Subject: Underwater robot that collects seabed nodules

Hello,

We build subsea vehicles to order, each for a single customer, and expect to sell two of these a year. Exploration companies want polymetallic nodules brought up with little harm to the seabed. We need an untethered robot that hovers over the bottom, picks nodules one by one and brings them to the ship.

It works at 6,000 m; whatever keeps the sea out is proof tested at 1.25 times working pressure. Nodules are 40 to 90 mm across, weigh up to 1 kg and can need 40 N to pull out of the mud. Loose, they weigh about 1.2 kg per litre. A dive should bring back 100 kg, clear a strip at least 750 mm wide and average a nodule every 3 seconds. Only what grips the nodules may touch the bottom; the rest stays 50 mm clear. Stir up as little silt as you can.

It runs six hours at 1.5 kW mean on 48 V. If power fails, it must still come up, even fully loaded.

On deck it sees salt and -10 to 45 °C. It has 2.2 x 1.6 m of floor and 3.3 m of height, and may weigh 1,600 kg dry. The crane lifts it at one point with a 3.25 t bow shackle (19 mm pin, 27 mm gap). We proof test the lift at twice the load. The crew must be able to cut power from any side, unload the nodules and change batteries on deck.

Parts and labour should stay under EUR 900,000 each, with no tooling that two a year can't pay back.

We have a welding and assembly hall with ordinary machine tools. Foundries, moulders, sheet metal shops, composite and print bureaus, platers and electronics assemblers are all within reach.

Regards,
Head of Projects

# The design

## What the dive asks

- **Pressure:** 6,000 m is about 600 bar; proof is 750 bar.
- **Picking:** a 1 kg nodule and the gripper weigh about 10 N in water. With 40 N to break out of the mud, an arm pulls 50 N.
- **Payload:** 100 kg at 1.2 kg/L needs 83 L. At a nodule density of 2 kg/L it weighs 49 kg in water, which the vehicle must trade away.
- **Lift:** vehicle, nodules and ballast water come to about 1,600 kg. Twice that is 31.4 kN.

## The main choices

| Question | Chosen | Rejected, and why |
|---|---|---|
| Buoyancy | 1.01 m³ of 513 kg/m³ foam, lifting 517 kg | Titanium spheres of 356 mm lift 5.7 kg each; 91 would weigh 1,680 kg, over the whole limit |
| Float shape | 1,380 mm square, 650 high | The same foam within the 1,060 mm frame makes the vehicle about 3.36 m tall |
| Arms | Three deltas | One cycle is planned at 5.3 s, so one arm misses 3 s. Two at this spacing clear about 600 mm |
| Arm type | Delta, drives fixed to the frame | A serial arm swings its elbow drive, some 3 to 5 kg, with every pick |
| Way to the hopper | Dish, pipe and suction | An arm can't lift past its own shoulders at 494 mm, and the hopper floor is at 700; a tray below would fill the arms' working space |
| Shoulder sealing | Oil-filled, 0.5 to 0.8 bar over the sea | Dry, the 7 mm wall would see √3 x 60 x 38²/(38² - 31²) = 311 MPa; 6061-T6 yields at 276 |

## Covering the strip

The arm centres stand 275 mm apart across the direction of travel. Each has 150 mm upper links and 350 mm rods. With a link 80° down and the claw gripping 67 mm below the scoop, an arm still reaches 160 mm to its worst side. The strip is 2 x 275 + 2 x 160 = 870 mm. Gripping 28 mm lower, the rod must span 289 mm of height and starts 71 mm outside its wrist, which leaves √(350² - 289²) - 71 = 126 mm, and a strip of 802 mm. The fore arm covers the middle, where the dish blocks the other two.

Three hooked fingers open to about 120 mm and close under the nodule. A 300 N actuator gives 300/3 x 20/76 = 26 N at each tip.

## What one shoulder must give

If one link takes the whole 50 N, it needs 50 x 0.15 = 7.5 N·m.

- **Motor and gear:** 0.5 N·m x 50 = 25 N·m, which is also the gearbox rating. We rate the drive at 20 N·m, or 133 N at the elbow.
- **Peak:** 50 N·m is twice the gearbox rating, so it is for short bursts only. The gearbox's maker must allow them, or the drivers must hold the peak to 25 N·m.
- **Bearings:** the peak brings 333 N where rod and link stand square, and 477 N at the edge of the strip with the claw 95 mm below the scoop. Acting 45 mm ahead of the middle of the angular-contact pair, that is 21.5 N·m. A rod that leans sideways adds some 200 N along the shaft, 150 mm from its axis, or 30 N·m. Together that is at most 4.3 kN between ball rows 12 mm apart, against a static rating of some 6 kN for a row of this size.
- **Rods:** an 8 x 1 mm aluminium tube buckles at π² x 69,000 x 137/350² = 760 N. Each of a pair carries about 250 N at peak at the edge of the strip.

## From dish to hopper

The mouth is the narrowest place, at 99.8 mm. The pipe bore is 104. A rim-driven thruster just above the hopper lid serves as the pump. At 0.1 bar and about four velocity heads of loss, the water moves at √(2 x 10,000/(1,025 x 4)) = 2.2 m/s; a 90 mm nodule sinks at about 1.6 m/s.

Below the pipe's bore the hopper holds 0.852 x 0.490 x 0.200 m = 83.5 L. A gate at the bow lifts out for raking.

## Hovering without silt

Four canted thrusters hold the height, four level ones at the corners and two caged ones hold position. The canted ones sit 712 mm from the middle, under a float whose corners reach 778. Upright, they would blow against it. Their tops lean 25° outward and the float's corners are bevelled, so nearly all the upward wash passes by. We therefore trim the vehicle slightly light and push it down.

Four spheres hold 78 kg of ballast water. The pump expels 1 L/min, which offsets 2 kg of nodules a minute. If picking runs ahead, the thrusters must push up, with 4 x 150 x cos 25° = 544 N, and that wash does reach the bed. At 20 nodules a minute, anything over 100 g each outruns the pump, so picking starts with the vehicle lighter, held down at a cost in power.

Two drop weights pull down 35 kg each in water, on magnet releases with their own cells.

## Frame and lift

The frame is an octagon of 40 x 40 x 3 mm stainless tube, flooded and vented. Inside its top ring lies a cross of 60 x 100 x 4 tube, under a column with the lifting eye. Each arm of the cross takes 7.85 kN at 547 mm, where it is bolted to the ring. At the 12 mm centre hole that gives 4.29 kN·m/27,100 mm³ = 158 MPa, against a yield of about 205. Welded 6061 keeps only some 115 MPa beside its welds.

The column stands on a plate of 60 x 90 x 20 mm, bevelled and welded along both side walls of the cross's long beam. At twice the load each half of the column pulls 15.7 kN, 13.7 mm from a side wall. Over the 50 mm under the column, less a 12 mm drain hole, that gives 15,700 x 13.7/(38 x 20²/6) = 85 MPa in the plate; the beam's 4 mm wall alone would see 25 times as much. The two welds bear 31,400/(2 x 90 x 4) = 44 MPa.

## Dry housings

Three tubes, 180 mm outside, hold the electronics. At the 130 mm seal bore they see √3 x 60 x 90²/(90² - 65²) = 217 MPa, and 271 at proof. Grade 2 titanium yields at 275, which leaves nothing for the screw holes; 316 would yield at working depth. So the tubes are grade 5, which yields at some 830. The caps stay grade 2, for cost. As plain discs, 57 mm thick over the 130 mm bore, they see 1.25 x 75 x 65²/57² = 122 MPa at proof; what their ports add has to be worked out.

## Pieces for two vehicles a year

No piece needs a mould or die.

| Pieces | Material | Process | What it asks of the shape |
|---|---|---|---|
| Frame, brackets, lifting cross | 316 | Sawn tube, laser-cut plate, TIG | Straight cuts, flat plates, welded sleeves under bolts |
| Housings | Titanium, grade 5 for the tubes and grade 2 for the caps | Turned, drilled | Round, with flat caps |
| Drive noses and cases | 6061-T6, hard anodised | Turned | Bores reached from the ends |
| Links, platforms | 6061-T6, hard anodised | Milled | Few set-ups |
| Hopper, sphere cradles, deck | HDPE | Routed | Flat sheet; slots at the frame rods for shrinkage |
| Float | Foam; ABS skins | Bought blocks, sawn; skins routed | Stepped corners from straight cuts |
| Beacon and modem collars | PVC | Milled | One profile, slit |
| Scoop, claw cones and hubs | ASA | Printed | Supports under overhangs |
| Fingers | Resin | Printed | Fine ribs |
| Drop weights | S235, painted | Flame-cut, milled | Recess for the magnet |

## Bought parts and cables

Thrusters, batteries, ballast spheres and pump, connectors and cameras are bought for the depth. Gearboxes and motors run in the drives' oil, and the computers sit in the dry housings. Four oil-filled junction boxes feed the corners, so each thruster needs only a short lead. Leads run tied or clipped along the posts, under the hopper and under the sphere cradle. A free loop hangs to each claw.

## Building and servicing

1. Weld the frame, then fit caged thrusters, hopper, spheres, pump and batteries.
2. Fit the corner units, sensors and lifting cross, then the closed housings.
3. Bolt on the arms, each with its three filled drives, then pipe and canted thrusters.
4. Lay on the deck, lower the float over the column, and connect the harness.
5. Fit the gate, hang the drop weights, weigh in water and trim.

Batteries run out on telescopic runners and lift off by eye bolts, on a C-hook that goes with each vehicle. On one side the oil reservoir must first be laid aside.

## Check against the brief

| Target | Verdict |
|---|---|
| 6,000 m, proof 1.25 | To be tested: 271 MPa at proof in housing tubes of grade 5, and about 3 x 267 - 47 = 754 beside their screw holes, against some 830; that notch has to be worked out closely. The ballast valves and their fill coupling, the housings' relief valves, the depth sensor and the connectors of drives and claws are rated at 1,000 bar, as parts for 690 or 700 would fall short of the proof's 750. Cameras, lamps, modem, beacon, strobe and other bought units are specified only for 6,000 m, so their makers must show that they stand the proof |
| 100 kg | Missed: 83.5 L against 83, and only if the load lies level. At some 35° it heaps up to the pipe within 200/tan 35° = 286 mm, so a driven rake must push it toward the bow. The load leaves no room for the rake; how it and its drive fit in the 108 mm between load and lid has to be worked out |
| Nodules 40 to 90 mm, 1 kg | Mouth met at 99.8 mm; grip and suction to be tested |
| 750 mm strip | Met in reach: 870 mm, or 802 over half-sunk 90 mm nodules. Beside the dish the arms' bands only just meet, and over those nodules they part, so the vehicle shifts sideways for what is left between; to be tested |
| One nodule per 3 s | To be tested; 5.3 s/3 arms = 1.8 s planned |
| 50 mm clear | Met while the fingertips dig in no more than 17 mm: the scoop is 67 mm above them. Half-sunk 90 mm nodules take 45, so there the claws grip 28 mm lower, which the arms can reach. That gives 95 - 45 = 50 mm, with nothing over for an unsteady hover. So this stays open: the scoop must sit higher or the claws reach lower, which narrows the strip |
| Little silt | To be tested; worse when thrusters push up. How much lighter picking must start to avoid that, and the power it takes, have to be worked out |
| 6 h at 1.5 kW, 48 V | Missed: 9.6 kWh on paper against 9.0, and cold cells can lose more than the 6% between. The packs must grow by what a discharge at 2 °C shows, at a cost in foam. They can grow only outward, by some 50 mm before one meets the oil reservoir; whether that is enough has to be worked out |
| 2.2 x 1.6 x 3.3 m | Missed: the vehicle itself fits, at 1.96 x 1.38 x 2.98 m, but it can't stand alone. A deck cradle may add 0.3 m, and 3.3 - 2.98 = 0.32 m is all there is. A cradle within this height, its lashing and its hold in a seaway have to be worked out |
| 1,600 kg dry | Met by estimate: 1,400 kg |
| One-point lift, twice the load | The shackle fits the 22 mm eye and 20 mm lug. Strength to be tested: 158 MPa in the cross and 85 in the plate under the column, against about 205 |
| Surfacing without power | To be tested: 70 kg dropped against 67 needed, 49 for the nodules and 18 for spheres filled beyond the 60 kg of the empty hover. If weighing in water eats up the 3 kg between, the drop weights must grow |
| Stop from any side | Met: a switch at each corner, in series |
| Unloading, battery change | Unloading met by the gate. Battery lift to be tested: run out, the eye bolts are still 5 mm inside the float's edge, where plain slings would lean and let the pack swing. So the C-hook, with a bar for both eye bolts, has to reach round the float and lift the pack plumb; its shape and strength have to be worked out |
| Salt, -10 to 45 °C | To be tested: corrosion where aluminium meets steel, with four zinc anodes on the frame; seals and cells at both temperatures; heat in the closed housings on deck |
| EUR 900,000 | Not costed, nor are the rake, the larger packs, the cradle and the C-hook; it drove grade 2 titanium for the caps, sawn stock foam and tool-free processes |

One more trade-off: all eleven thruster units at full power would draw 137.5 A, and the batteries give 120. The computer holds all loads together to that.

The model below has no rake, larger packs, deck cradle or C-hook yet, and can't be released until they, the scoop's clearance and the stresses at the housings' holes are worked out.

design.py (build123d, millimetres) builds the pieces and their assembly, and ends with product, the parts list, where each made piece names the folder of its shop programs. Part 1 of 5:

FILE: design.py
"""An untethered vehicle that hovers over the seabed and picks nodules with three delta arms."""
from collections import defaultdict, namedtuple
from contextlib import contextmanager
from math import acos, atan2, cos, degrees, hypot, radians, sin, sqrt, tan

from build123d import *


# The bow is -x, the stern with the hose +x. A bore is drilled from "at" along "way"; "thread" is its tapped length.
Bore = namedtuple("Bore", "at way d depth thread pitch", defaults=(0, 0))
Section = namedtuple("Section", "w h wall r")
Bar = namedtuple("Bar", "section length start end bores", defaults=(0, 0, ()))
Insert = namedtuple("Insert", "d bore length")
PITCH = {3: 0.5, 4: 0.7, 5: 0.8, 6: 1, 8: 1.25, 10: 1.5, 12: 1.75, 16: 2}
CLEAR = {3: 3.4, 4: 4.5, 5: 5.5, 6: 6.6, 8: 9, 10: 11, 12: 13.5, 16: 17.5}
X, Y, Z = Vector(1, 0, 0), Vector(0, 1, 0), Vector(0, 0, 1)
LOW = (Align.CENTER, Align.CENTER, Align.MIN)
HIGH = (Align.CENTER, Align.CENTER, Align.MAX)


def polar(radius, angle):
    return radius * cos(radians(angle)), radius * sin(radians(angle))


def ring(radius, count, start=0):
    return [polar(radius, start + 360 * k / count) for k in range(count)]


def tapped(at, way, d, thread, pitch=0):
    """A blind thread, drilled three pitches deeper."""
    return Bore(at, way, d, thread + 3 * (pitch or PITCH[d]), thread, pitch)


# ---- Frame: an octagon of flooded stainless tube
TUBE = 40
FRAME_TUBE = Section(TUBE, TUBE, 3, 4)
TIE_TUBE = Section(25, TUBE, 3, 4)
BASE_TUBE = Section(TUBE, 70, 4, 5)
BRACE_TUBE = Section(20, 20, 2, 2.5)
ROD_TUBE = Section(25, 25, 3, 3.5)
LIFT_TUBE = Section(60, 100, 4, 5)
FRAME_FLAT, FRAME_SIDE = 530, 300  # half across the flats, half of a long side
FRAME_CORNER = (FRAME_FLAT + FRAME_SIDE) / sqrt(2)
RAIL_AT, POST_AT = FRAME_FLAT - TUBE / 2, FRAME_SIDE - TUBE / 2
INSIDE, BAY = FRAME_FLAT - TUBE, FRAME_SIDE - TUBE
BASE_Z = 590
UNDER_Z = BASE_Z + BASE_TUBE.h
FLOOR_Z = UNDER_Z + TUBE
SWITCH_Z, MID_Z, TOP_Z = 830, 1050, 1560
TIE_AT = 574
TIE_FACE = TIE_AT + TIE_TUBE.w / 2
BASE_END, CROSS_BAR_Y = 940, -620
FLOOR_BEAM_Y, BATTERY_RAIL_X = 170, 150
BRACE_AT, BRACE_SPAN, BRACE_ANGLE = 515, 168, 35
STAY_D, STAY_RISE = 16, 150
ROD_U, ROD_LENGTH = 55, 625
VENT, ACCESS = 6, {6: 11, 8: 14}  # every tube has a vent; an access hole lets the head of a screw through one wall
# Sleeves carry a bolt's squeeze across a tube; a boss gives its wall a full M6 thread. Both are welded in and dressed flush
RAIL_SLEEVE, BAR_SLEEVE, LIFT_SLEEVE, BEAM_SLEEVE = Insert(14, 9, TUBE), Insert(14, 9, BASE_TUBE.h), Insert(20, 14, TUBE), Insert(22, 17, LIFT_TUBE.h)
BOSS, INSERT_PLAY = Insert(12, 6, 10), 0.25
PLUG_SCREW, PLUG_DEPTH, PLUG_PLAY, BUMPER_D, BUMPER_AHEAD, PLUG_CROWN = 15, 35, 0.3, 86, 15, 18
ANODE_Y, ANODE_D, ANODE_T = 420, 56, 18

# ---- Float and mast
FLOAT_Z, FLOAT_H = 1600, 650
FLOAT_OUT, FLOAT_CORNER, FLOAT_FACE = 690, 625, 325
FLOAT_STEP, FLOAT_NOSE, FLOAT_BEVEL, FLOAT_SEAM = 450, 550, 220, 97
CHANNEL_W, CHANNEL_H, CHANNEL_PITCH, CHANNEL_R = 35, 25, 230, 10
COVER_T, SKIN_T, COVER_RELIEF = 30, 5, 28
FLOAT_CORE, CORE_CORNER, COLUMN_HOLE, COVER_HOLE, FLOOD_HOLE = FLOAT_OUT - SKIN_T, 40, 55, 80, 10
TIE_ROD_AT, TIE_ROD_LENGTH, FLOAT_WASHER_D, FLOAT_WASHER_T = 315, 850, 80, 5
DECK_T, PAD_SIZE, PAD_INNER = 30, 120, 115
PLATE_SLOT = 7  # the deck and the sphere cradles shrink in the cold and under the sea's pressure, and slide on their rods in slots
DECK_HOLE, DECK_NOTCH, DECK_PITCH, STRAP_AT = 130, (26, 9, 8), 38, 133
TRIM_BLOCK, TRIM_X, TRIM_STRAP = (230, 380, 110), 355, 100  # foam under the deck, which bears up the stern with its pump and pipe
PAD_T = FLOAT_Z - TOP_Z - DECK_T
CONE_H, CONE_TOP, CONE_ROUND, CONE_VENT, CONE_VENT_Z = 600, 56, 16, 6, (465, 490)
CONE_FOOT, CONE_LAND, CONE_WALL, CONE_HOLLOW, CONE_HOLE = 138, 48, 20, 145, 70
COLUMN_D, COLUMN_WALL, COLUMN_TOP, COLUMN_CAP_T = 50, 5, 2850, 10
COLUMN_FOOT = (90, LIFT_TUBE.w, 20)  # spreads the column's pull into the side walls of the lift beam
LUG_W, LUG_FOOT, LUG_H, LUG_T, LUG_EYE = 48, 42, 120, 20, 22  # takes the pin of a 3.25 t shackle
LIFT_PLATE_W, LIFT_PLATE_T, LIFT_BOLT, LIFT_SHIM = 200, 12, 75, 2.5
LIFT_END = FRAME_CORNER - TUBE - LIFT_SHIM - LIFT_PLATE_T
STROBE_AT, STROBE_D, STROBE_H = (-28, -28), 20, 80
ANTENNA_AT, ANTENNA_H, ANTENNA_WAY, MAST_STUD, MAST_STUD_L = (-28, 28), 70, 90, 12.2, 20
BEACON_D, BEACON_Z, BEACON_BODY, BEACON_HEAD, BEACON_Y = 62, 1800, 300, 90, -664
COLLAR_WALL, COLLAR_W, COLLAR_H, BAND_H, COLLAR_EAR, COLLAR_CHEEK, COLLAR_SLIT, COLLAR_FILLET = 7, 54, 68, 28, 17, 13, 3, 7.5
BEACON_FOOT, COLLAR_Z, BAND_Z, BEACON_TIE_Z = 90, 2032, 1836, 1950
MODEM_D, MODEM_H, MODEM_FOOT, MODEM_Y, MODEM_Z, MODEM_CLIPS = 48, 190, 40, -520, 2065, (1930, 1785)

# ---- Rim-driven thrusters and their mounts
DUCT_D, DUCT_L, DUCT_BORE, DUCT_MOUTH, BLADES, BLADE_PITCH = 174, 110, 122, 142, 7, 28
ROTOR_D, ROTOR_L = 134, 34
FOOT_AT, FOOT_W, FOOT_L, FOOT_HOLE, FOOT_CROSS = 107, 40, 64, 20, 97
CANT_AT, CANT_Z, CANT, CHEEK_T = 712, 1484, 25, 5
LEVEL_AT, SHELF_TOP, SHELF_T, SHELF_END, SHELF_W, SHELF_LIP, GUSSET = 660, 1066, 5, 705, 80, (56, 28), (45, 26)
CAGE_Z, CAGE_H, CAGE_T, CAGE_BACK, CAGE_FRONT, CAGE_IN, CAGE_OUT = 1003, 180, 3, 454, 649, 52, 243
CAGE_THRUSTER_Y = (-183, 112)
GRILLE_T, GRILLE_LEG, GRILLE_RIM, GRILLE_BAR, GRILLE_BARS, GRILLE_GAP = 3, 32, 15, 7, 3, 3
GRILLE_SCREW_X, GRILLE_SCREW_Y, GRILLE_HOLE = 634, 70, 4
THRUSTER_BORES = [Bore((FOOT_AT, 0, s * FOOT_HOLE), -X, 8, 18, 18) for s in (-1, 1)] + [
    Bore((FOOT_CROSS, t * FOOT_W / 2, s * FOOT_HOLE), -Y * t, 6, 14, 14) for s in (-1, 1) for t in (-1, 1)]

# ---- Switches, panels and what stands in the lower bays
SWITCH_D, SWITCH_L, SWITCH_SCREW, SWITCH_SHAFT, SWITCH_FLAT, ARROW_GAP = 58, 110, 18, 10, 3.5, 3
ARROW_T, ARROW_W, ARROW_HEAD, ARROW_TAIL, ARROW_NECK, ARROW_TIP = 6, 22, 36, 33, 36, 62
JUNCTION, JUNCTION_U, JUNCTION_SCREW = (60, 165, 63), 30, (-40, 60)
JUNCTION_DOME = (44, 18, 55)
CORNER_PLATE_U, CORNER_PLATE_W, CORNER_PLATE_Z, CORNER_PLATE_H, CORNER_PLATE_T, CORNER_PLATE_SCREW = -103, 92, 707, 378, 3, 22
BATTERY, BATTERY_Y, BATTERY_BOLTS, BATTERY_PORT = (460, 260, 300), 395, (-75, 70), (170, -70)
RUNNER, RUNNER_Z, RUNNER_BACK, RUNNER_SLIDE, RUNNER_FIX, RUNNER_CARRY = (30, 270, 50), 735, 9, 34, 65, 110
RUNNER_PLATE_L, RUNNER_PLATE_H, RUNNER_PLATE_T, EYE_BOLT_X = 190, 100, 8, 200
PANEL_W, PANEL_H, PANEL_T, PANEL_X, PANEL_Z = 330, 298, 2, 60, 884
PANEL_SCREWS = [(x, z) for x in (-150, 150) for z in (-124, 96)]
PANEL_SLOTS = [(x, z) for x in (-56, 28) for z in (60, 118)]
HANDLE_D, HANDLE_W, HANDLE_OUT, HANDLE_R, HANDLE_AT = 8, 130, 30, 12, (-30, -62)
RESERVOIR_D, RESERVOIR_L, RESERVOIR_BAND, RESERVOIR_RISE = 75, 500, 150, 46
PUMP_X, PUMP_D, PUMP_L, PUMP_RISE, PUMP_FOOT = 395, 150, 480, 85, 45
# The hopper holds 84 L below the bore of the pipe, which is 100 kg of nodules only if they lie level; they are raked out through the gate at the bow
HOPPER_X0, HOPPER_X1, HOPPER_Y, HOPPER_H, HOPPER_T, HOPPER_SCREW_X = -578, 300, 255, 328, 10, -470
HOPPER_WALL_H, HOPPER_TOP = HOPPER_H - 2 * HOPPER_T, FLOOR_Z + HOPPER_H
GATE_X, GATE_T, GATE_H, GATE_GROOVE, GATE_GRIP = -564, 3, 375, (4, 5), (120, 32, 345)
TRANSFER_AT, TRANSFER_Z, PUMP_BRACKET = (-435, -182), HOPPER_TOP + 0.5 + DUCT_L / 2, (85, 80, 5)
SCREEN_SLOT, SCREEN_PITCH, SLEEVE_D, SLEEVE_FLANGE = 10, 17, 9, 1.5

# ---- Suction pipe and scoop. Pipe and bends are rigid PVC-U 110, cemented in standard sockets
HOSE_D, HOSE_WALL, HOSE_X, HOSE_TOP, HOSE_ELBOW, HOSE_BAND = 110, 3, 595, 925, 120, (9, 0.8, 8)
HOSE_RISE, HOSE_END, INLET_D = 7, HOPPER_X1 - 14, 113
BEND_R, SOCKET_D, SOCKET_L, SOCKET_PLAY = 180, 117, 48, 0.4
BEND_TOP = SOCKET_D / 2 + BEND_R + SOCKET_L * sin(radians(45))
# The mouth is the narrowest place on the way: it takes a nodule of 1 kg, 98 across, and what passes it passes the pipe
SCOOP_W, SCOOP_H, SCOOP_R, SCOOP_BOX, SCOOP_MOUTH, SCOOP_WALL, SCOOP_BORE = 120, 106, 24, 45, 114, 3, 100
# The lip, a dish that all three claws reach: distance from the socket, half width at rim and floor, depth. It falls 20 degrees from the tip and 23 from the sides,
# to within 60 of the mouth
LIP_EDGE, LIP_ROOT = 5, (SCOOP_BOX, 52, 22, SCOOP_H / 2)
LIP = [(SCOOP_MOUTH, 132, 22, SCOOP_H / 2), (174, 138, 26, SCOOP_H / 2), (256, 118, 40, 23), (297, 80, 40, 8)]
HOSE_SHELF_T, HOSE_SHELF_W, HOSE_SHELF_END = 5, 220, 640
CLAMP_Z, CLAMP_T, CLAMP_W, CLAMP_DEEP, CLAMP_GAP, CLAMP_SCREW, CLAMP_HANGER, CLAMP_EAR = 605, 30, 160, 66, 1, 69, (-48, 60), 21

# ---- Ballast spheres and dry housings in the upper bays
SPHERE_D, SPHERE_WALL, SPHERE_AT, CRADLE_HOLE, CRADLE_T = 356, 11, 190, 200, 20
CRADLE_X, CRADLE_Y, CRADLE_TONGUE, CRADLE_ROD_Y, CRADLE_UNIT = 340, 400, (440, 130), 365, (360, 420)
CRADLE_WAY, FILL_AT = 30, (-25, 25)
CRADLE_Z = MID_Z + TUBE / 2
SPHERE_SEAT = sqrt(SPHERE_D**2 - CRADLE_HOLE**2) / 2
SPHERE_Z = CRADLE_Z + CRADLE_T + SPHERE_SEAT
HOUSING_AT, HOUSING_D, HOUSING_BORE, HOUSING_L, HOUSING_SEAL = 395, 180, 128, 330, 130
CAP_T, CAP_SPIGOT, CAP_SCREW_R, CAP_CBORE = 35, 22, 77.5, (11, 7)
CAP_FLAT, HANGER_SCREW, HANGER_PAD = 83, 20, (66, 26)
HOUSING_BANDS, HOUSING_BAND = (90, 186), (25, 1.4)
CAP_RING, CAP_GROOVE_D, CAP_GROOVE_W, CAP_GROOVES = (124, 3.5), 124.4, 4.7, (7, 15)
PORTS, VALVE_PORT, PORT_WIRE, PLUG_L, PLUG_STEM = ring(53, 9, 20) + [(0, 0)], (26.5, 0), 10, 58, 13
BOARD_D, BOARD_T, BOARD_FLAT, BOARD_HOLE, STANDOFF_R, CHASSIS_T, MODULE_SCREW = 122, 1.6, 48, 4.3, 53, 2, 25
PROBE_AT, PROBE_H, PROBE_PLUG = (-52, -27), 6, (8, -53)

# ---- Sensors under the frame
BAR_X, BAR_W, BAR_L, BAR_T, BAR_SCREW = -440, 90, 700, 5, 25
CAMERA_Y, CAMERA_D, CAMERA_L, CAMERA_BELOW, CAMERA_FLANGE, CAMERA_SCREW = 90, 64, 120, 83, (78, 104, 8), 43
LAMP_D, LAMP_L, LAMP_Y, LAMP_ARM_Y = 50, 78, 225, 345
LAMP_ARM_W, LAMP_ARM_T, LAMP_ARM_LEG, LAMP_ARM_DROP, LAMP_TILT = 40, 5, 44, 40, 30
SOUNDER_X, SOUNDER_W, SOUNDER_T, SOUNDER_END, LOG_Y, LOG_SCREW, GAUGE_Y = -197, 100, 5, 680, 645, 30, 558
LOG_TURN = 30  # the Doppler log is turned so that its beams pass the hanging rod, the drop weight and the arms
LASER = (22, 24, 60)

# ---- Two drop weights of 35 kg each in water. That lifts the vehicle with all four spheres flooded and the hopper full
DROP_WEIGHT, DROP_X, DROP_Y, DROP_RECESS, DROP_PLAY = (180, 295, 100), -48, 436, 12, 1.5
RELEASE, RELEASE_R, RELEASE_SCREW = (130, 90, 45), 15, 40
BELLY_W, BELLY_T, BELLY_Z = 96, 8, 683

# ---- Ties and clips of the harness
LINE_PLUG_D, LINE_PLUG_L, DUMMY_PLUG_L, BAND_W, BAND_T, TIE_HOLE = 25, 100, 34, 7.6, 1.5, 10
CLIP_W, CLIP_WALL, CLIP_SCREW, CLIP_PAD = 12, 1.6, 21, 3
FLOOR_LOOM_Y, FLOOR_CLIPS, SPINE_X, SPINE_TIES = 110, (-225, -75, 65, 215), 38, (-200, -70, 70, 200)
THIN_LEAD, ROD_TIES = 5.4, (560, 390)
CLAW_TIES = {"fore": (-1, -1, 115), "port": (1, -1, -115), "starboard": (1, 1, 208)}  # base tube, the side of it, and how far along

# ---- Delta arms
SHOULDER_R, SHOULDER_Z, UPPER_LINK, LOWER_ROD, WRIST_R, ROD_GAUGE = 80, 494, 150, 350, 35, 50
SHOULDER_UP, SHOULDER_DOWN, BALL_TILT = 42, 80, 35
UNDER_BASE_TUBE = {"fore shoulder 2": 36, "fore shoulder 3": 36}  # these rise less
# centre, heading of the first leg, and where the platform stands from that centre
ARMS = {"fore": ((-150, 0), 0, (0, 0, 258)), "port": ((POST_AT, -275), 60, (0, 0, 258)), "starboard": ((POST_AT, 275), 60, (-18, -18, 255))}
ARM_PAD_D, ARM_PAD_T, ARM_SPACER_D, ARM_PLATE_T, ARM_HANG = 100, 10, 84, 12, 50
ARM_BOLTS, ARM_DOWELS, ARM_DOWEL = ring(30, 3, 40), ring(30, 3, 100)[:2], (6, 40)
ARM_SPACER_H = BASE_Z - ARM_PAD_T - ARM_PLATE_T - ARM_HANG - SHOULDER_Z
ARM_CAMERA_D, ARM_CAMERA_STALK, ARM_CAMERA_L, ARM_CAMERA_STUD = 90, 100, 50, 10
ARM_WING = [(42, -70), (50, -176), (110, -176), (120, -45), (120, -12), (100, -12)]
BRACKET_T, BRACKET_R, BRACKET_SCREW, SADDLE_T, SADDLE_R, SADDLE_W, SADDLE_SCREW, SADDLE_S = 12, 42, 32, 20, 45, 60, 22, 150
LINK_T, LINK_HUB, LINK_EYE, LINK_LUG, LINK_SLIT, LINK_SCREW, LINK_WINDOW = 16, 19, 9, (29, 11), 3.5, 20, (32, 118, 9)
BALL_D, EYE_D, EYE_T, EYE_SHANK, EYE_SPIGOT, ROD_D, ROD_WALL, STUD_L = 12, 19, 5, 16, 16, 8, 1, 7
PLATFORM_T, PLATFORM_HUB, PLATFORM_CABLE, CLAW_SCREW_R = 10, 19, 12.5, 11.5

# ---- Claw, measured down from the plane of the wrist balls
CLAW_TOP, CLAW_RIM, CLAW_H, CLAW_BORE, CLAW_WALL = 26, 48, 52, 35, 3
HUB_R, HUB_T, HUB_LUG, HUB_LUG_T, HUB_SCREW_R = 50, 8, 57, 5, 40
PIVOT_R, PIVOT_DROP, CRANK, SPIDER_R, CLAW_LINK, PIN_D, PIN_PLAY = 46, 76, 20, 20, 18, 3, 0.2
FINGER_W, FINGER_TIP_W, FINGER_SKIN, FINGER_RIB, FINGER_RIB_PITCH = 16, 5, 2.4, 1.8, 9
# The finger is bowed and its tip hooked, so that three of them close under the middle of a nodule up to 98 across
FINGER_OUTLINE = [(-24.5, 4.5), (-24.5, -8), (-10, -21), (-5, -42), (-7, -61), (-17, -73), (-16, -76), (0, -66), (7, -44), (8, -20), (6, 0), (4, 4.5)]
ACTUATOR_D, ACTUATOR_L, ACTUATOR_ROD, ACTUATOR_NECK, CLAW_PLUG_L, CLAW_OPEN, CLAW_SHUT = 46, 38, 8, 12.3, 28, 9, 7
SPIDER_T, SPIDER_W, FORK, CLAW_LINK_T, CLAW_LINK_W = 8, 10, 2.6, 2, 7.4
SPIDER_DROP = PIVOT_DROP - sqrt(CLAW_LINK**2 - (PIVOT_R - CRANK - SPIDER_R) ** 2)

# ---- Shoulder drive. Stations (_S) run along its axis from the plane of the link
DRIVE_D, PILOT_D, DRIVE_SCREW_R, CASE_THREAD, CASE_PITCH, CASE_SEAL = 76, 44, 30, 65, 1.5, 67
BRACKET_S, NOSE_S, CASE_S, CASE_END_S = 16, 22, 54, 258
SEAL_D, SEAL_W, OUT_D, OUT_END_D, OUT_FLAT, KEY, BEARING_FIT = 35, 7, 20, 17, 6.5, (6, 14), 0.01
PAIR_S, PAIR_D, PAIR_W, CLIP_T, CLIP_GROOVE = 33, 42, 24, 1.75, (44.5, 1.85)
GEAR_S, GEAR_D, GEAR_L, GEAR_SCREW_R, GEAR_RATIO, SUN_S, SUN_D, SUN_FLAT = 72, 60, 60, 26, 50, 113, 10, 4
WALL_S, ROTOR_BEARING, ROTOR_SHOULDER = 139, (15, 32, 9), 19
STATOR_S, STATOR_D, STACK_L, MAGNET_BORE, STATOR_TURN = 157, 60, 10, 33, -100
SHIELD_S, SHIELD_T, LEAD_HOLE, ENCODER_D, ENCODER_H, ENCODER_SCREW_R, MAGNET_SEAT = 179, 11, 5, 46, 13, 20, 8
PHASE_LEADS, HALL_LEAD = [polar(25.5, angle) for angle in (70, 90, 110)], polar(25.5, STATOR_TURN)
# The spring holds the oil 0.5 to 0.8 bar above the sea, with twice the force that the piston's seal takes to move. The pin in the rod stops the piston
# 6 inward of here; a fork of that thickness under it holds the piston out while the case is filled and bled
PISTON_S, PISTON_D, PISTON_L, PISTON_ROD, PISTON_ROD_L, PISTON_FLOAT = 216, 62, 12, 10, 51, 6
SPRING_D, SPRING_WIRE, SPRING_L, SPRING_FREE, SPRING_COILS = 40, 3.5, 33, 59, 3.5
END_SPIGOT, END_T, END_VENT_R, CONNECTOR_S, FILL_S, BLEED_S, SPOT_R, DRIVE_PLUG_L = 11, 8, 26, 199, 110, 201, 36.5, 40
LOCK_S, BEARING_SLIP, MOTOR_PLUG, MOTOR_PLUG_NOSE = SHIELD_S + SHIELD_T / 2, 0.02, (19, 9, 7), (6, 4)
RING_GROOVE, RING_DEPTH, NOSE_RING_S = 2.7, 1.6, 56


def chamfered(points):
    """An outline whose corners with a third number are cut by that much."""
    out = []
    for before, corner, after in zip(points[-1:] + points, points, points[1:] + points[:1]):
        here = Vector(*corner[:2])
        ends = [here + (Vector(*p[:2]) - here).normalized() * corner[2] for p in (before, after)] if len(corner) > 2 else [here]
        out += [(p.X, p.Y) for p in ends]
    return out


def groove(r, root, start, width):
    return [(r, start), (root, start), (root, start + width), (r, start + width)]


# ---- Half sections of the turned pieces: (radius, length along the axis, chamfer)
THREAD_R, THREAD_ROOT, THREAD_CORE, THREAD_RELIEF = CASE_THREAD / 2, CASE_THREAD / 2 - 1.1, (CASE_THREAD - CASE_PITCH) / 2, 3
NOSE_FACE, NOSE_BODY, NOSE_L = BRACKET_S + BRACKET_T - NOSE_S, CASE_S - NOSE_S, GEAR_S - NOSE_S
NOSE_LAND, NOSE_SEAT = NOSE_BODY + 6.5, PAIR_S - NOSE_S
PAIR_BORE_R, PAIR_SEAT_R, ROTOR_SEAT_R = (PAIR_D - BEARING_FIT) / 2, (OUT_D + BEARING_FIT) / 2, (ROTOR_BEARING[0] + BEARING_FIT) / 2
ROTOR_BORE_R, GEAR_SCREWS = (ROTOR_BEARING[1] + BEARING_SLIP) / 2, ring(GEAR_SCREW_R, 6, 30)
NOSE = chamfered([
    (SEAL_D / 2, 0, 0.6), (PILOT_D / 2 - 0.02, 0, 0.5), (PILOT_D / 2 - 0.02, NOSE_FACE), (DRIVE_D / 2, NOSE_FACE, 0.8), (DRIVE_D / 2, NOSE_BODY, 0.8),
    (CASE_SEAL / 2 - 0.03, NOSE_BODY), *groove(CASE_SEAL / 2 - 0.03, CASE_SEAL / 2 - RING_DEPTH, NOSE_RING_S - NOSE_S, RING_GROOVE),
    (CASE_SEAL / 2 - 0.03, NOSE_LAND, 0.3), (THREAD_ROOT, NOSE_LAND), (THREAD_ROOT, NOSE_LAND + THREAD_RELIEF), (THREAD_R, NOSE_LAND + THREAD_RELIEF),
    (THREAD_R, NOSE_L, 1), (PAIR_BORE_R, NOSE_L, 0.6), *groove(PAIR_BORE_R, CLIP_GROOVE[0] / 2, NOSE_SEAT + PAIR_W, CLIP_GROOVE[1])[::-1],
    (PAIR_BORE_R, NOSE_SEAT), (15, NOSE_SEAT), (15, SEAL_W + 0.5), (SEAL_D / 2, SEAL_W + 0.5)])
NOSE_BORES = [tapped((*p, NOSE_FACE), Z, 6, 16) for p in ring(DRIVE_SCREW_R, 6)] + [tapped((*p, NOSE_L), -Z, 4, 12) for p in GEAR_SCREWS]
NOSE_THREAD = (NOSE_LAND + THREAD_RELIEF, NOSE_L)

CASE_L, CASE_WALL = CASE_END_S - CASE_S, WALL_S - CASE_S
CASE_THREADS = ((8.5, 19.5), (CASE_L - 12, CASE_L))
CASE = chamfered([
    (CASE_SEAL / 2, 0, 0.8), (DRIVE_D / 2, 0, 0.8), (DRIVE_D / 2, CASE_L, 0.8), (THREAD_R, CASE_L),
    *groove(THREAD_R, THREAD_R + 0.3, CASE_THREADS[1][0] - THREAD_RELIEF, THREAD_RELIEF)[:0:-1], (PISTON_D / 2, CASE_THREADS[1][0] - THREAD_RELIEF, 0.75),
    (PISTON_D / 2, SHIELD_S - CASE_S), (STATOR_D / 2 + 0.02, SHIELD_S - CASE_S, 0.3), (STATOR_D / 2 + 0.02, STATOR_S - CASE_S),
    (STATOR_D / 2 - 1.2, STATOR_S - CASE_S), (STATOR_D / 2 - 1.2, CASE_WALL + SHIELD_T), (ROTOR_BORE_R, CASE_WALL + SHIELD_T, 0.5),
    (ROTOR_BORE_R, CASE_WALL + 2), (14, CASE_WALL + 2), (14, CASE_WALL), (THREAD_CORE, CASE_WALL), (THREAD_CORE, CASE_THREADS[0][1] + THREAD_RELIEF),
    *groove(THREAD_R, THREAD_R + 0.3, CASE_THREADS[0][1], THREAD_RELIEF)[2::-1], (THREAD_R, CASE_THREADS[0][0]), (CASE_SEAL / 2, CASE_THREADS[0][0])])
CASE_PORTS = [(Bore((0, SPOT_R, CONNECTOR_S - CASE_S), -Y, 12, 8, 8, 1.5), 20), (Bore((0, SPOT_R, FILL_S - CASE_S), -Y, 6, 7, 7), 14)]
CASE_SIDE_PORTS = [(Bore((SPOT_R, 0, station - CASE_S), -X, 6, 7, 7), 14) for station in (LOCK_S, BLEED_S)]

OUT_START, OUT_NUT, OUT_END = -LINK_T / 2 - 2, PAIR_S + PAIR_W, GEAR_S + 34
OUT_THREAD = (OUT_NUT - 0.5 + 2, OUT_NUT + 8)
OUT_SHAFT = chamfered([
    (0, OUT_START), (OUT_D / 2, OUT_START, 1), (OUT_D / 2, PAIR_S - 3), (12.5, PAIR_S - 3, 0.3), (12.5, PAIR_S, 0.3), (PAIR_SEAT_R, PAIR_S),
    (PAIR_SEAT_R, OUT_THREAD[0] - 2), *groove(OUT_D / 2, OUT_D / 2 - 0.75, OUT_THREAD[0] - 2, 2)[1:], (OUT_D / 2, OUT_THREAD[1], 0.7),
    (OUT_END_D / 2 - 0.02, OUT_THREAD[1]), (OUT_END_D / 2 - 0.02, OUT_END, 0.5), (0, OUT_END)])

ROTOR_FRONT = WALL_S + SHIELD_T
ROTOR_START, ROTOR_END = SUN_S + 3, SHIELD_S + SHIELD_T + 6
ROTOR_SHAFT = chamfered([
    (0, ROTOR_START), (SUN_D / 2 - 0.02, ROTOR_START, 1.5), (SUN_D / 2 - 0.02, WALL_S), (ROTOR_SEAT_R, WALL_S, 0.5), (ROTOR_SEAT_R, ROTOR_FRONT),
    (ROTOR_SHOULDER / 2, ROTOR_FRONT), (ROTOR_SHOULDER / 2, STATOR_S - 4.5), (18, STATOR_S - 4.5, 0.3), (18, STATOR_S - 2, 0.3), (MAGNET_BORE / 2 - 0.02, STATOR_S - 2),
    (MAGNET_BORE / 2 - 0.02, STATOR_S + STACK_L + 3, 0.5), (ROTOR_SHOULDER / 2, STATOR_S + STACK_L + 3), (ROTOR_SHOULDER / 2, SHIELD_S),
    (ROTOR_SEAT_R, SHIELD_S), (ROTOR_SEAT_R, SHIELD_S + SHIELD_T - 1, 0.5), (MAGNET_SEAT / 2 - 0.02, SHIELD_S + SHIELD_T - 1),
    (MAGNET_SEAT / 2 - 0.02, ROTOR_END, 0.5), (0, ROTOR_END)])

SHIELD_SEAT = ROTOR_BEARING[2] + 0.3
SHIELD = chamfered([(ROTOR_BORE_R, 0, 0.5), (PISTON_D / 2 - 0.02, 0, 0.3), (PISTON_D / 2 - 0.02, SHIELD_T, 0.5), (14, SHIELD_T), (14, SHIELD_SEAT), (ROTOR_BORE_R, SHIELD_SEAT)])
SHIELD_BORES = [Bore((*p, SHIELD_T), -Z, 3, SHIELD_T, SHIELD_T) for p in ring(ENCODER_SCREW_R, 2)] + [
    Bore((*p, SHIELD_T), -Z, LEAD_HOLE, SHIELD_T) for p in PHASE_LEADS + [HALL_LEAD]]
SHIELD_LOCK = Bore((PISTON_D / 2, 0, LOCK_S - SHIELD_S), -X, 6.1, 5.5)

PISTON = chamfered([(0, 0), (PISTON_D / 2 - 0.12, 0, 0.8), *groove(PISTON_D / 2 - 0.12, PISTON_D / 2 - RING_DEPTH, 4, RING_GROOVE), (PISTON_D / 2 - 0.12, PISTON_L, 0.5),
                    (PISTON_ROD / 2, PISTON_L), (PISTON_ROD / 2, PISTON_L + PISTON_ROD_L, 1), (0, PISTON_L + PISTON_ROD_L)])
PISTON_PIN_S = CASE_END_S + END_T + PISTON_FLOAT + PIN_D / 2
PISTON_BORES = [Bore((PISTON_ROD / 2, 0, PISTON_PIN_S - PISTON_S), -X, PIN_D, PISTON_ROD)]

END_RECESS = PISTON_S + PISTON_L + SPRING_L - (CASE_END_S - END_SPIGOT)
END_THREAD = (0, END_SPIGOT - THREAD_RELIEF)
END_CAP = chamfered([
    (SPRING_D / 2 + 1, 0, 0.5), (THREAD_R, 0, 1), *groove(THREAD_R, THREAD_ROOT, END_THREAD[1], THREAD_RELIEF)[:3], (DRIVE_D / 2, END_SPIGOT, 0.8),
    (DRIVE_D / 2, END_SPIGOT + END_T, 2), (PISTON_ROD / 2 + 0.5, END_SPIGOT + END_T), (PISTON_ROD / 2 + 0.5, END_RECESS), (SPRING_D / 2 + 1, END_RECESS)])
END_BORES = [Bore((*p, END_SPIGOT + END_T), -Z, 5, END_SPIGOT + END_T) for p in ring(END_VENT_R, 2)]  # for the pin spanner; they let the sea in behind the piston

HOUSING = chamfered([
    (HOUSING_SEAL / 2, 0, 1.5), (HOUSING_D / 2, 0, 2), (HOUSING_D / 2, HOUSING_L, 2), (HOUSING_SEAL / 2, HOUSING_L, 1.5), (HOUSING_SEAL / 2, HOUSING_L - CAP_SPIGOT - 2),
    (HOUSING_BORE / 2, HOUSING_L - CAP_SPIGOT - 2), (HOUSING_BORE / 2, CAP_SPIGOT + 2), (HOUSING_SEAL / 2, CAP_SPIGOT + 2)])
CAP_SCREWS = ring(CAP_SCREW_R, 4, 45)
HOUSING_BORES = [tapped((*p, z), way, 6, 15) for p in CAP_SCREWS for z, way in ((0, Z), (HOUSING_L, -Z))]
CAP = chamfered([(0, -CAP_T), (HOUSING_D / 2, -CAP_T, 3), (HOUSING_D / 2, 0, 2), (HOUSING_SEAL / 2 - 0.04, 0),
                 *(p for z in CAP_GROOVES for p in groove(HOUSING_SEAL / 2 - 0.04, CAP_GROOVE_D / 2, z - CAP_GROOVE_W / 2, CAP_GROOVE_W)),
                 (HOUSING_SEAL / 2 - 0.04, CAP_SPIGOT, 1), (0, CAP_SPIGOT)])
CAP_SCREW_BORES = [Bore((*p, -CAP_T), Z, CLEAR[6], CAP_T) for p in CAP_SCREWS]
BLIND_CAP_BORES = [tapped((CAP_FLAT, s * HANGER_SCREW, TUBE / 2 - CAP_T), -X, 8, 18) for s in (-1, 1)]
PORT_BORES = [tapped((*p, -CAP_T), Z, 16, 16, 1.5) for p in PORTS] + [tapped((*VALVE_PORT, -CAP_T), Z, 12, 13, 1.5)]
WIRE_BORES = [Bore((*p, -CAP_T), Z, PORT_WIRE, CAP_T + CAP_SPIGOT) for p in PORTS + [VALVE_PORT]]
STANDOFFS = ring(STANDOFF_R, 3)
STANDOFF_BORES = [tapped((*p, CAP_SPIGOT), -Z, 4, 10) for p in STANDOFFS]

ARM_SPACER = chamfered([(0, 0), (ARM_SPACER_D / 2, 0, 1), (ARM_SPACER_D / 2, ARM_SPACER_H, 1), (0, ARM_SPACER_H)])
ARM_SPACER_BORES = [Bore((*p, ARM_SPACER_H), -Z, d, ARM_SPACER_H) for d, points in ((CLEAR[8], ARM_BOLTS), (ARM_DOWEL[0], ARM_DOWELS)) for p in points]


# ---- Sawn lengths: section, length on the axis, the two mitres, bores. They lie along X about their middle
def through(section, x, d):
    return Bore((x, 0, section.h / 2), -Z, d, section.h)


def across(section, x, d):
    return Bore((x, -section.w / 2, 0), Y, d, section.w)


def one_wall(section, x, way, d):
    side = section.w if way.Y else section.h
    return Bore(tuple(Vector(x, 0, 0) - way * side / 2), way, d, section.wall + 1)


def seat(insert):
    return insert.d + INSERT_PLAY


def from_inside(section, x, way, d=6):
    """A screw goes in through one wall, along "way", and clamps the other."""
    return [one_wall(section, x, way, ACCESS[d]), one_wall(section, x, -way, CLEAR[d])]


def vents(section, length, way=Z):
    return [one_wall(section, s * (length / 2 - 50), way, VENT) for s in (-1, 1)]


MITRE = 22.5
POST_L = TOP_Z - TUBE - FLOOR_Z
SIDE_RAIL_L = 2 * FRAME_SIDE - TUBE * tan(radians(MITRE))
CORNER_RAIL_L = (FRAME_FLAT - FRAME_SIDE) * sqrt(2) - TUBE * tan(radians(MITRE))
BATTERY_RAIL_L = INSIDE - FLOOR_BEAM_Y - TUBE / 2
BATTERY_RAIL_Y = INSIDE - BATTERY_RAIL_L / 2
LIFT_HALF_L = LIFT_END - LIFT_TUBE.w / 2
POST = Bar(FRAME_TUBE, POST_L, bores=vents(FRAME_TUBE, POST_L))
SIDE_RAIL = Bar(FRAME_TUBE, SIDE_RAIL_L, MITRE, -MITRE, vents(FRAME_TUBE, 400, -Y))
HANGER_RAIL = SIDE_RAIL._replace(bores=SIDE_RAIL.bores + [bore for s in (-1, 1) for bore in from_inside(FRAME_TUBE, s * HANGER_SCREW, Y, 8)])
FOOT_CORNER = Bar(FRAME_TUBE, CORNER_RAIL_L, MITRE, -MITRE, vents(FRAME_TUBE, CORNER_RAIL_L, -Y))
HEAD_CORNER = Bar(FRAME_TUBE, CORNER_RAIL_L, MITRE, -MITRE, [across(FRAME_TUBE, s * LIFT_BOLT, seat(LIFT_SLEEVE)) for s in (-1, 1)])
CORNER_TIE = Bar(TIE_TUBE, 2 * (TIE_AT - FRAME_SIDE * sqrt(2)), 45, -45, [
    *(bore for s in (-1, 1) for bore in from_inside(TIE_TUBE, s * SWITCH_SCREW, -Y)), *(bore for u in JUNCTION_SCREW for bore in from_inside(TIE_TUBE, u, -Z)),
    *(one_wall(TIE_TUBE, CORNER_PLATE_U + s * CORNER_PLATE_SCREW, Y, seat(BOSS)) for s in (-1, 1))])
TRAY_RAIL = Bar(FRAME_TUBE, 2 * INSIDE, bores=[through(FRAME_TUBE, s * y, d) for s in (-1, 1) for y, d in ((CRADLE_ROD_Y, seat(RAIL_SLEEVE)), (INSIDE - 50, VENT))])
FLOOR_BEAM = Bar(FRAME_TUBE, 2 * INSIDE, bores=[
    one_wall(FRAME_TUBE, HOPPER_SCREW_X, -Z, seat(BOSS)), *(one_wall(FRAME_TUBE, BAR_X + s * BAR_SCREW, Z, seat(BOSS)) for s in (-1, 1)),
    *(through(FRAME_TUBE, PUMP_X + s * PUMP_FOOT, seat(RAIL_SLEEVE)) for s in (-1, 1)), *vents(FRAME_TUBE, 2 * BAY), *vents(FRAME_TUBE, 760, Y)])
BATTERY_RAIL = Bar(FRAME_TUBE, BATTERY_RAIL_L, bores=[
    *(through(FRAME_TUBE, BATTERY_Y + y - BATTERY_RAIL_Y, seat(RAIL_SLEEVE)) for y in BATTERY_BOLTS), *(one_wall(FRAME_TUBE, 50 - BATTERY_RAIL_L / 2, way, VENT) for way in (Z, Y))])
BASE = Bar(BASE_TUBE, 2 * BASE_END, bores=[
    *(one_wall(BASE_TUBE, s * (BASE_END - PLUG_SCREW), -Z, CLEAR[5]) for s in (-1, 1)), *(one_wall(BASE_TUBE, s * ANODE_Y, -Y, seat(BOSS)) for s in (-1, 1)), *vents(BASE_TUBE, 1600)])
CROSS_BAR = Bar(BASE_TUBE, 2 * BAY, bores=[*(through(BASE_TUBE, s * RESERVOIR_BAND, seat(BAR_SLEEVE)) for s in (-1, 1)), *vents(BASE_TUBE, 2 * BAY), *vents(BASE_TUBE, 2 * BAY, -Z)])
ARM_BAR = Bar(BASE_TUBE, 2 * FLOOR_BEAM_Y + TUBE)  # open at both ends; it lies crosswise, clear of the fore arm's aft elbow
KNEE_BRACE = Bar(BRACE_TUBE, BRACE_SPAN / sin(radians(BRACE_ANGLE)), BRACE_ANGLE, BRACE_ANGLE - 90, [one_wall(BRACE_TUBE, 80, Y, 4)])
HANGING_ROD = Bar(ROD_TUBE, ROD_LENGTH, bores=[
    *(one_wall(ROD_TUBE, ROD_LENGTH / 2 - x, way, d) for x in (15, 45) for way, d in ((-Y, CLEAR[4]), (Y, 8))), one_wall(ROD_TUBE, 30 - ROD_LENGTH / 2, -Y, VENT)])
LIFT_BEAM = Bar(LIFT_TUBE, 2 * LIFT_END, bores=[through(LIFT_TUBE, 0, 12), *(through(LIFT_TUBE, s * TIE_ROD_AT * sqrt(2), seat(BEAM_SLEEVE)) for s in (-1, 1))])
LIFT_HALF = Bar(LIFT_TUBE, LIFT_HALF_L, bores=[through(LIFT_TUBE, TIE_ROD_AT * sqrt(2) - LIFT_END + LIFT_HALF_L / 2, seat(BEAM_SLEEVE)), *vents(LIFT_TUBE, 200)])
STAY_TUBE, COLUMN_TUBE, SPACER_TUBE, ARM_TUBE = (Section(d, d, wall, d / 2) for d, wall in ((STAY_D, 2), (COLUMN_D, COLUMN_WALL), (16, 3), (ROD_D, ROD_WALL)))
STAY = Bar(STAY_TUBE, STAY_RISE * sqrt(2), 45, -45, [one_wall(STAY_TUBE, -60, Y, 4)])
COLUMN_L = COLUMN_TOP - TOP_Z - COLUMN_FOOT[2]
COLUMN = Bar(COLUMN_TUBE, COLUMN_L, bores=[one_wall(COLUMN_TUBE, COLUMN_L / 2 - 60, Z, VENT)])
CLAMP_SPACER = Bar(SPACER_TUBE, FLOOR_Z - CLAMP_Z - CLAMP_T)
ARM_ROD = Bar(ARM_TUBE, LOWER_ROD - 2 * EYE_SHANK, bores=[one_wall(ARM_TUBE, s * 130, Z, 2) for s in (-1, 1)])


# ---- Features that many pieces share
def drill(bores):
    """Cuts the bores. A thread is drawn plain, at its major diameter; the core hole runs on below it."""
    for bore in bores:
        with Locations(Plane(bore.at, z_dir=bore.way)):
            Cylinder(bore.d / 2, bore.thread or bore.depth, align=LOW, mode=Mode.SUBTRACT)
            if 0 < bore.thread < bore.depth:
                Cylinder((bore.d - (bore.pitch or PITCH[bore.d])) / 2, bore.depth, align=LOW, mode=Mode.SUBTRACT)


def holes(points, d):
    with Locations(*points):
        Circle(d / 2, mode=Mode.SUBTRACT)


def radial_slots(points, d):
    """They point at the middle of the plate, and so keep it centred."""
    for x, y in points:
        with Locations((x, y)):
            SlotCenterToCenter(PLATE_SLOT, d, rotation=degrees(atan2(y, x)), mode=Mode.SUBTRACT)


def half_section(points):
    with BuildSketch(Plane.XZ) as sketch:
        Polygon(*points, align=None)
    return sketch.sketch


def stepped(*steps, start=0):
    """The half section of a solid round body, from its (diameter, length) steps."""
    points, z, widths = [(0, start)], start, [0] + [d for d, _ in steps] + [0]
    for (d, length), before, after in zip(steps, widths, widths[2:]):
        for station, next_to in ((z, before), (z + length, after)):
            points.append((d / 2, station, min(1, d / 20, length / 4, (d - next_to) / 4)) if d > next_to else (d / 2, station))
        z += length
    return half_section(chamfered(points + [(0, z)]))


def flat_sided(d, flat):
    """A round with one flat, toward +y."""
    with BuildSketch() as sketch:
        Circle(d / 2)
        split(bisect_by=Plane.XZ.offset(-flat))
    return sketch.sketch


def sawn(bar):
    w, h, wall, r = bar.section
    with BuildPart() as piece:
        with BuildSketch(Plane.YZ):
            if r == w / 2:
                Circle(r)
                Circle(r - wall, mode=Mode.SUBTRACT)
            else:
                RectangleRounded(w, h, r)
                RectangleRounded(w - 2 * wall, h - 2 * wall, r - wall, mode=Mode.SUBTRACT)
        extrude(amount=bar.length / 2 + w, both=True)
        for end, mitre in ((-1, bar.start), (1, bar.end)):
            split(bisect_by=Plane((end * bar.length / 2, 0, 0), z_dir=(-end, end * tan(radians(mitre)), 0)))
        drill(bar.bores)
    return piece.part


def turned(profile, bores=()):
    with BuildPart() as piece:
        revolve(half_section(profile), Axis.Z)
        drill(bores)
    return piece.part


def bush(bore, outside, length, start=0):
    with BuildPart() as piece:
        with BuildSketch(Plane.XY.offset(start)):
            Circle(outside / 2)
            Circle(bore / 2, mode=Mode.SUBTRACT)
        extrude(amount=length)
    return piece.part


def sleeve(insert):
    return bush(insert.bore, insert.d, insert.length)


def bent_strip(points, thickness, radius):
    """The side view of bent sheet whose middle runs through the points."""
    with BuildSketch() as sketch:
        with BuildLine():
            FilletPolyline(*points, radius=radius + thickness / 2)
        trace(line_width=thickness)
    return sketch.sketch


# ================================================================ Frame
def make_post():
    return sawn(POST)


def make_side_rail():
    return sawn(SIDE_RAIL)


def make_foot_corner_rail():
    return sawn(FOOT_CORNER)


def make_head_corner_rail():
    return sawn(HEAD_CORNER)


def make_corner_tie():
    return sawn(CORNER_TIE)


def make_tray_rail():
    return sawn(TRAY_RAIL)


def make_hanger_rail():
    return sawn(HANGER_RAIL)


def make_arm_bar():
    return sawn(ARM_BAR)


def make_floor_beam():
    return sawn(FLOOR_BEAM)


def make_battery_rail():
    return sawn(BATTERY_RAIL)


def make_base_tube():
    return sawn(BASE)


def make_cross_bar():
    return sawn(CROSS_BAR)


def make_knee_brace():
    return sawn(KNEE_BRACE)


def make_stay():
    return sawn(STAY)


def make_hanging_rod():
    return sawn(HANGING_ROD)


def make_rail_sleeve():
    return sleeve(RAIL_SLEEVE)


def make_bar_sleeve():
    return sleeve(BAR_SLEEVE)


def make_lift_sleeve():
    return sleeve(LIFT_SLEEVE)


def make_beam_sleeve():
    return sleeve(BEAM_SLEEVE)


def make_weld_boss():
    return sleeve(BOSS)


def spigot_section():
    """Goes into the end of a base tube; a tapping screw through the tube's top holds it."""
    w, h, wall, _ = BASE_TUBE
    with BuildSketch() as sketch:
        RectangleRounded(w - 2 * (wall + PLUG_PLAY), h - 2 * (wall + PLUG_PLAY), 3)
    return sketch.sketch


def spigot_pilot():
    drill([Bore((0, BASE_TUBE.h / 2 - BASE_TUBE.wall, -PLUG_SCREW), -Y, 3.8, 20)])


def make_bumper():
    with BuildPart() as bumper:
        with Locations((0, 0, BUMPER_AHEAD)):
            Sphere(BUMPER_D / 2)
        split(bisect_by=Plane.XY)
        extrude(spigot_section(), amount=-PLUG_DEPTH)
        spigot_pilot()
    return bumper.part


def make_tube_plug():
    with BuildPart() as plug:
        with BuildSketch():
            RectangleRounded(BASE_TUBE.w, BASE_TUBE.h, BASE_TUBE.r)
        with BuildSketch(Plane.XY.offset(PLUG_CROWN)):
            RectangleRounded(BASE_TUBE.w - PLUG_CROWN, BASE_TUBE.h - PLUG_CROWN, BASE_TUBE.r)
        loft()
        extrude(spigot_section(), amount=-PLUG_DEPTH)
        spigot_pilot()
    return plug.part


ARM_PAD_BORES = [Bore((*p, ARM_PAD_T), -Z, 8, ARM_PAD_T, ARM_PAD_T) for p in ARM_BOLTS] + [Bore((*p, ARM_PAD_T), -Z, ARM_DOWEL[0] + 0.1, ARM_PAD_T) for p in ARM_DOWELS]


def make_arm_pad():
    with BuildPart() as pad:
        Cylinder(ARM_PAD_D / 2, ARM_PAD_T, align=LOW)
        drill(ARM_PAD_BORES)
    return pad.part


def make_belly_plate():
    with BuildPart() as plate:
        with BuildSketch():
            Rectangle(2 * BATTERY_RAIL_X - TUBE, BELLY_W)
            holes([(DROP_X + s * RELEASE_SCREW, 0) for s in (-1, 1)], CLEAR[8])
        extrude(amount=BELLY_T)
    return plate.part


def make_sounder_plate():
    with BuildPart() as plate:
        with BuildSketch():
            with Locations((0, SOUNDER_END)):
                RectangleRounded(SOUNDER_W, SOUNDER_END - INSIDE - 10, 5, align=(Align.CENTER, Align.MAX))
            with Locations((0, LOG_Y)):
                holes(ring(LOG_SCREW, 2, LOG_TURN), CLEAR[6])
            holes([(0, GAUGE_Y)], CLEAR[6])
        extrude(amount=SOUNDER_T)
    return plate.part


def make_runner_plate():
    with BuildPart() as plate:
        with BuildSketch():
            with Locations((INSIDE, 0)):
                Rectangle(RUNNER_PLATE_L, RUNNER_PLATE_H, align=(Align.MAX, Align.MIN))
            holes([(BATTERY_Y + s * RUNNER_FIX, RUNNER_Z - UNDER_Z) for s in (-1, 1)], CLEAR[8])
        extrude(amount=RUNNER_PLATE_T)
    return plate.part


HANGER_PAD_T = INSIDE - HOUSING_AT - CAP_FLAT
HANGER_PAD_BORES = [Bore((s * HANGER_SCREW, 0, HANGER_PAD_T), -Z, CLEAR[8], HANGER_PAD_T) for s in (-1, 1)]


def make_hanger_pad():
    with BuildPart() as pad:
        with BuildSketch():
            RectangleRounded(*HANGER_PAD, 4)
        extrude(amount=HANGER_PAD_T)
        drill(HANGER_PAD_BORES)
    return pad.part


def make_pump_bracket():
    with BuildPart() as bracket:
        with BuildSketch():
            Rectangle(*PUMP_BRACKET[:2], align=(Align.MIN, Align.CENTER))
            fillet(vertices().group_by(Axis.X)[-1], 12)
            holes([(INSIDE + TRANSFER_AT[0], s * FOOT_HOLE) for s in (-1, 1)], CLEAR[8])
        extrude(amount=PUMP_BRACKET[2])
    return bracket.part


CORNER_PLATE_SCREWS = [(s * CORNER_PLATE_SCREW, z - CORNER_PLATE_Z) for s in (-1, 1) for z in (SWITCH_Z, MID_Z)]


def make_corner_plate():
    with BuildPart() as plate:
        with BuildSketch():
            with Locations((0, CORNER_PLATE_H / 2)):
                RectangleRounded(CORNER_PLATE_W, CORNER_PLATE_H, 3)
            holes(CORNER_PLATE_SCREWS, CLEAR[6])
        extrude(amount=CORNER_PLATE_T)
    return plate.part


def make_battery_panel():
    with BuildPart() as panel:
        with BuildSketch():
            RectangleRounded(PANEL_W, PANEL_H, 4)
            holes(PANEL_SCREWS, CLEAR[6])
            with Locations(*PANEL_SLOTS):
                SlotOverall(32, 10, rotation=90, mode=Mode.SUBTRACT)
        extrude(amount=PANEL_T)
    return panel.part

def make_handle():
    with BuildPart() as handle:
        with BuildLine(Plane.XZ):
            FilletPolyline((-HANDLE_W / 2, 0), (-HANDLE_W / 2, HANDLE_OUT), (HANDLE_W / 2, HANDLE_OUT), (HANDLE_W / 2, 0), radius=HANDLE_R)
        with BuildSketch():
            with Locations((-HANDLE_W / 2, 0)):
                Circle(HANDLE_D / 2)
        sweep()
    return handle.part


def make_switch_arrow():
    with BuildPart() as arrow:
        with BuildSketch():
            half = [(ARROW_W / 2, -ARROW_TAIL), (ARROW_W / 2, ARROW_NECK), (ARROW_HEAD / 2, ARROW_NECK)]
            Polygon(*half, (0, ARROW_TIP), *((-x, y) for x, y in half[::-1]), align=None)
            fillet(vertices(), 1.5)
            add(flat_sided(SWITCH_SHAFT + 0.3, SWITCH_FLAT + 0.15), mode=Mode.SUBTRACT)
        extrude(amount=ARROW_T)
    return arrow.part


# ================================================================ Thruster mounts and cages
def on_canted(toward_foot, along):
    """A point of the canted thruster's foot, from the middle of the head rail's outer face."""
    c, s = cos(radians(CANT)), sin(radians(CANT))
    return CANT_AT - FRAME_CORNER - toward_foot * c + along * s, CANT_Z - TOP_Z + TUBE / 2 + toward_foot * s + along * c


def make_thruster_cheek():
    land = TUBE / 2 - FRAME_TUBE.r
    with BuildPart() as cheek:
        with BuildSketch():
            Polygon((0, land), (0, -land), on_canted(FOOT_AT, -FOOT_L / 2), on_canted(DUCT_D / 2, -FOOT_L / 2), on_canted(DUCT_D / 2, FOOT_L / 2), on_canted(FOOT_AT, FOOT_L / 2), align=None)
            holes([on_canted(FOOT_CROSS, s * FOOT_HOLE) for s in (-1, 1)], CLEAR[6])
        extrude(amount=CHEEK_T)
    return cheek.part


def make_thruster_shelf():
    with BuildPart() as shelf:
        with BuildSketch():
            Rectangle(SHELF_END - TIE_FACE, SHELF_W, align=(Align.MIN, Align.CENTER))
            fillet(vertices().group_by(Axis.X)[-1], 12)
            holes([(LEVEL_AT - TIE_FACE, s * FOOT_HOLE) for s in (-1, 1)], CLEAR[8])
        extrude(amount=SHELF_T)
    return shelf.part


def make_shelf_lip():
    with BuildPart() as lip:
        with BuildSketch():
            RectangleRounded(*SHELF_LIP, 3)
        extrude(amount=SHELF_T)
    return lip.part


def make_shelf_gusset():
    with BuildPart() as gusset:
        with BuildSketch():
            Polygon((0, 0), (0, -GUSSET[1]), (5, -GUSSET[1]), (GUSSET[0], -5), (GUSSET[0], 0), align=None)
        extrude(amount=SHELF_T)
    return gusset.part


CAGE_Y = (CAGE_IN + CAGE_OUT) / 2
GRILLE_SCREWS = [(GRILLE_SCREW_X, s * CAGE_Y + t * GRILLE_SCREW_Y) for s in (-1, 1) for t in (-1, 1)]
CAGE_DECK_BORES = [Bore((x - CAGE_BACK, y, CAGE_T), -Z, 3, CAGE_T, CAGE_T) for x, y in GRILLE_SCREWS]


def make_cage_deck():
    post = [(INSIDE - CAGE_BACK, BAY), (FRAME_FLAT - CAGE_BACK, BAY)]
    half = [(CAGE_FRONT - CAGE_BACK, CAGE_OUT), (post[1][0] + 20, CAGE_OUT), post[1], post[0], (-CAGE_T, CAGE_OUT)]
    with BuildPart() as deck:
        with BuildSketch():
            Polygon(*half, *((x, -y) for x, y in half[::-1]), align=None)
            with Locations(*((115, s * CAGE_Y) for s in (-1, 1))), GridLocations(0, 40, 1, 4):
                SlotOverall(90, 22, mode=Mode.SUBTRACT)
        extrude(amount=CAGE_T)
        drill(CAGE_DECK_BORES)
    return deck.part


def make_cage_back():
    with BuildPart() as back:
        with BuildSketch():
            Rectangle(2 * CAGE_OUT, CAGE_H)
            holes([(y + s * FOOT_HOLE, 0) for y in CAGE_THRUSTER_Y for s in (-1, 1)], CLEAR[8])
            with Locations(*((y, 50) for y in CAGE_THRUSTER_Y), (0, 0)):
                RectangleRounded(70, 40, 10, mode=Mode.SUBTRACT)  # cable ways
        extrude(amount=CAGE_T)
    return back.part


def make_cage_side():
    with BuildPart() as side:
        with BuildSketch():
            Rectangle(CAGE_FRONT - CAGE_BACK, CAGE_H, align=(Align.MIN, Align.CENTER))
            holes([(FOOT_AT, 0)], DUCT_MOUTH)
        extrude(amount=CAGE_T)
    return side.part


GRILLE_W, GRILLE_HALF = CAGE_OUT - CAGE_IN, CAGE_H / 2 + CAGE_T + GRILLE_T / 2
GRILLE_PATH = [(-GRILLE_LEG, -GRILLE_HALF), (0, -GRILLE_HALF), (0, GRILLE_HALF), (-GRILLE_LEG, GRILLE_HALF)]
GRILLE_X = CAGE_FRONT + GRILLE_GAP + GRILLE_T / 2
GRILLE_SLOT = ((GRILLE_W - 2 * GRILLE_RIM - GRILLE_BARS * GRILLE_BAR) / (GRILLE_BARS + 1), 2 * (GRILLE_HALF - GRILLE_RIM))


def make_cage_grille():
    with BuildPart() as grille:
        extrude(bent_strip(GRILLE_PATH, GRILLE_T, GRILLE_T), amount=GRILLE_W / 2, both=True)
        with BuildSketch(Plane.YZ):
            with GridLocations(0, GRILLE_SLOT[0] + GRILLE_BAR, 1, GRILLE_BARS + 1):
                RectangleRounded(GRILLE_SLOT[1], GRILLE_SLOT[0], 3)
        extrude(amount=GRILLE_T, both=True, mode=Mode.SUBTRACT)
        drill([Bore((GRILLE_SCREW_X - GRILLE_X, -2 * GRILLE_HALF, s * GRILLE_SCREW_Y), Y, GRILLE_HOLE, 4 * GRILLE_HALF) for s in (-1, 1)])
    return grille.part


# ================================================================ Hopper, hose and scoop
HOPPER_L, HOPPER_MID = HOPPER_X1 - HOPPER_X0, (HOPPER_X0 + HOPPER_X1) / 2
FLOOR_CLIP_BORES = [Bore((x, s * (FLOOR_LOOM_Y - CLIP_SCREW), 0), Z, 3.8, HOPPER_T) for x in FLOOR_CLIPS for s in (-1, 1)]


def hose_height(x):
    return HOSE_TOP + (HOSE_X - x) * tan(radians(HOSE_RISE))
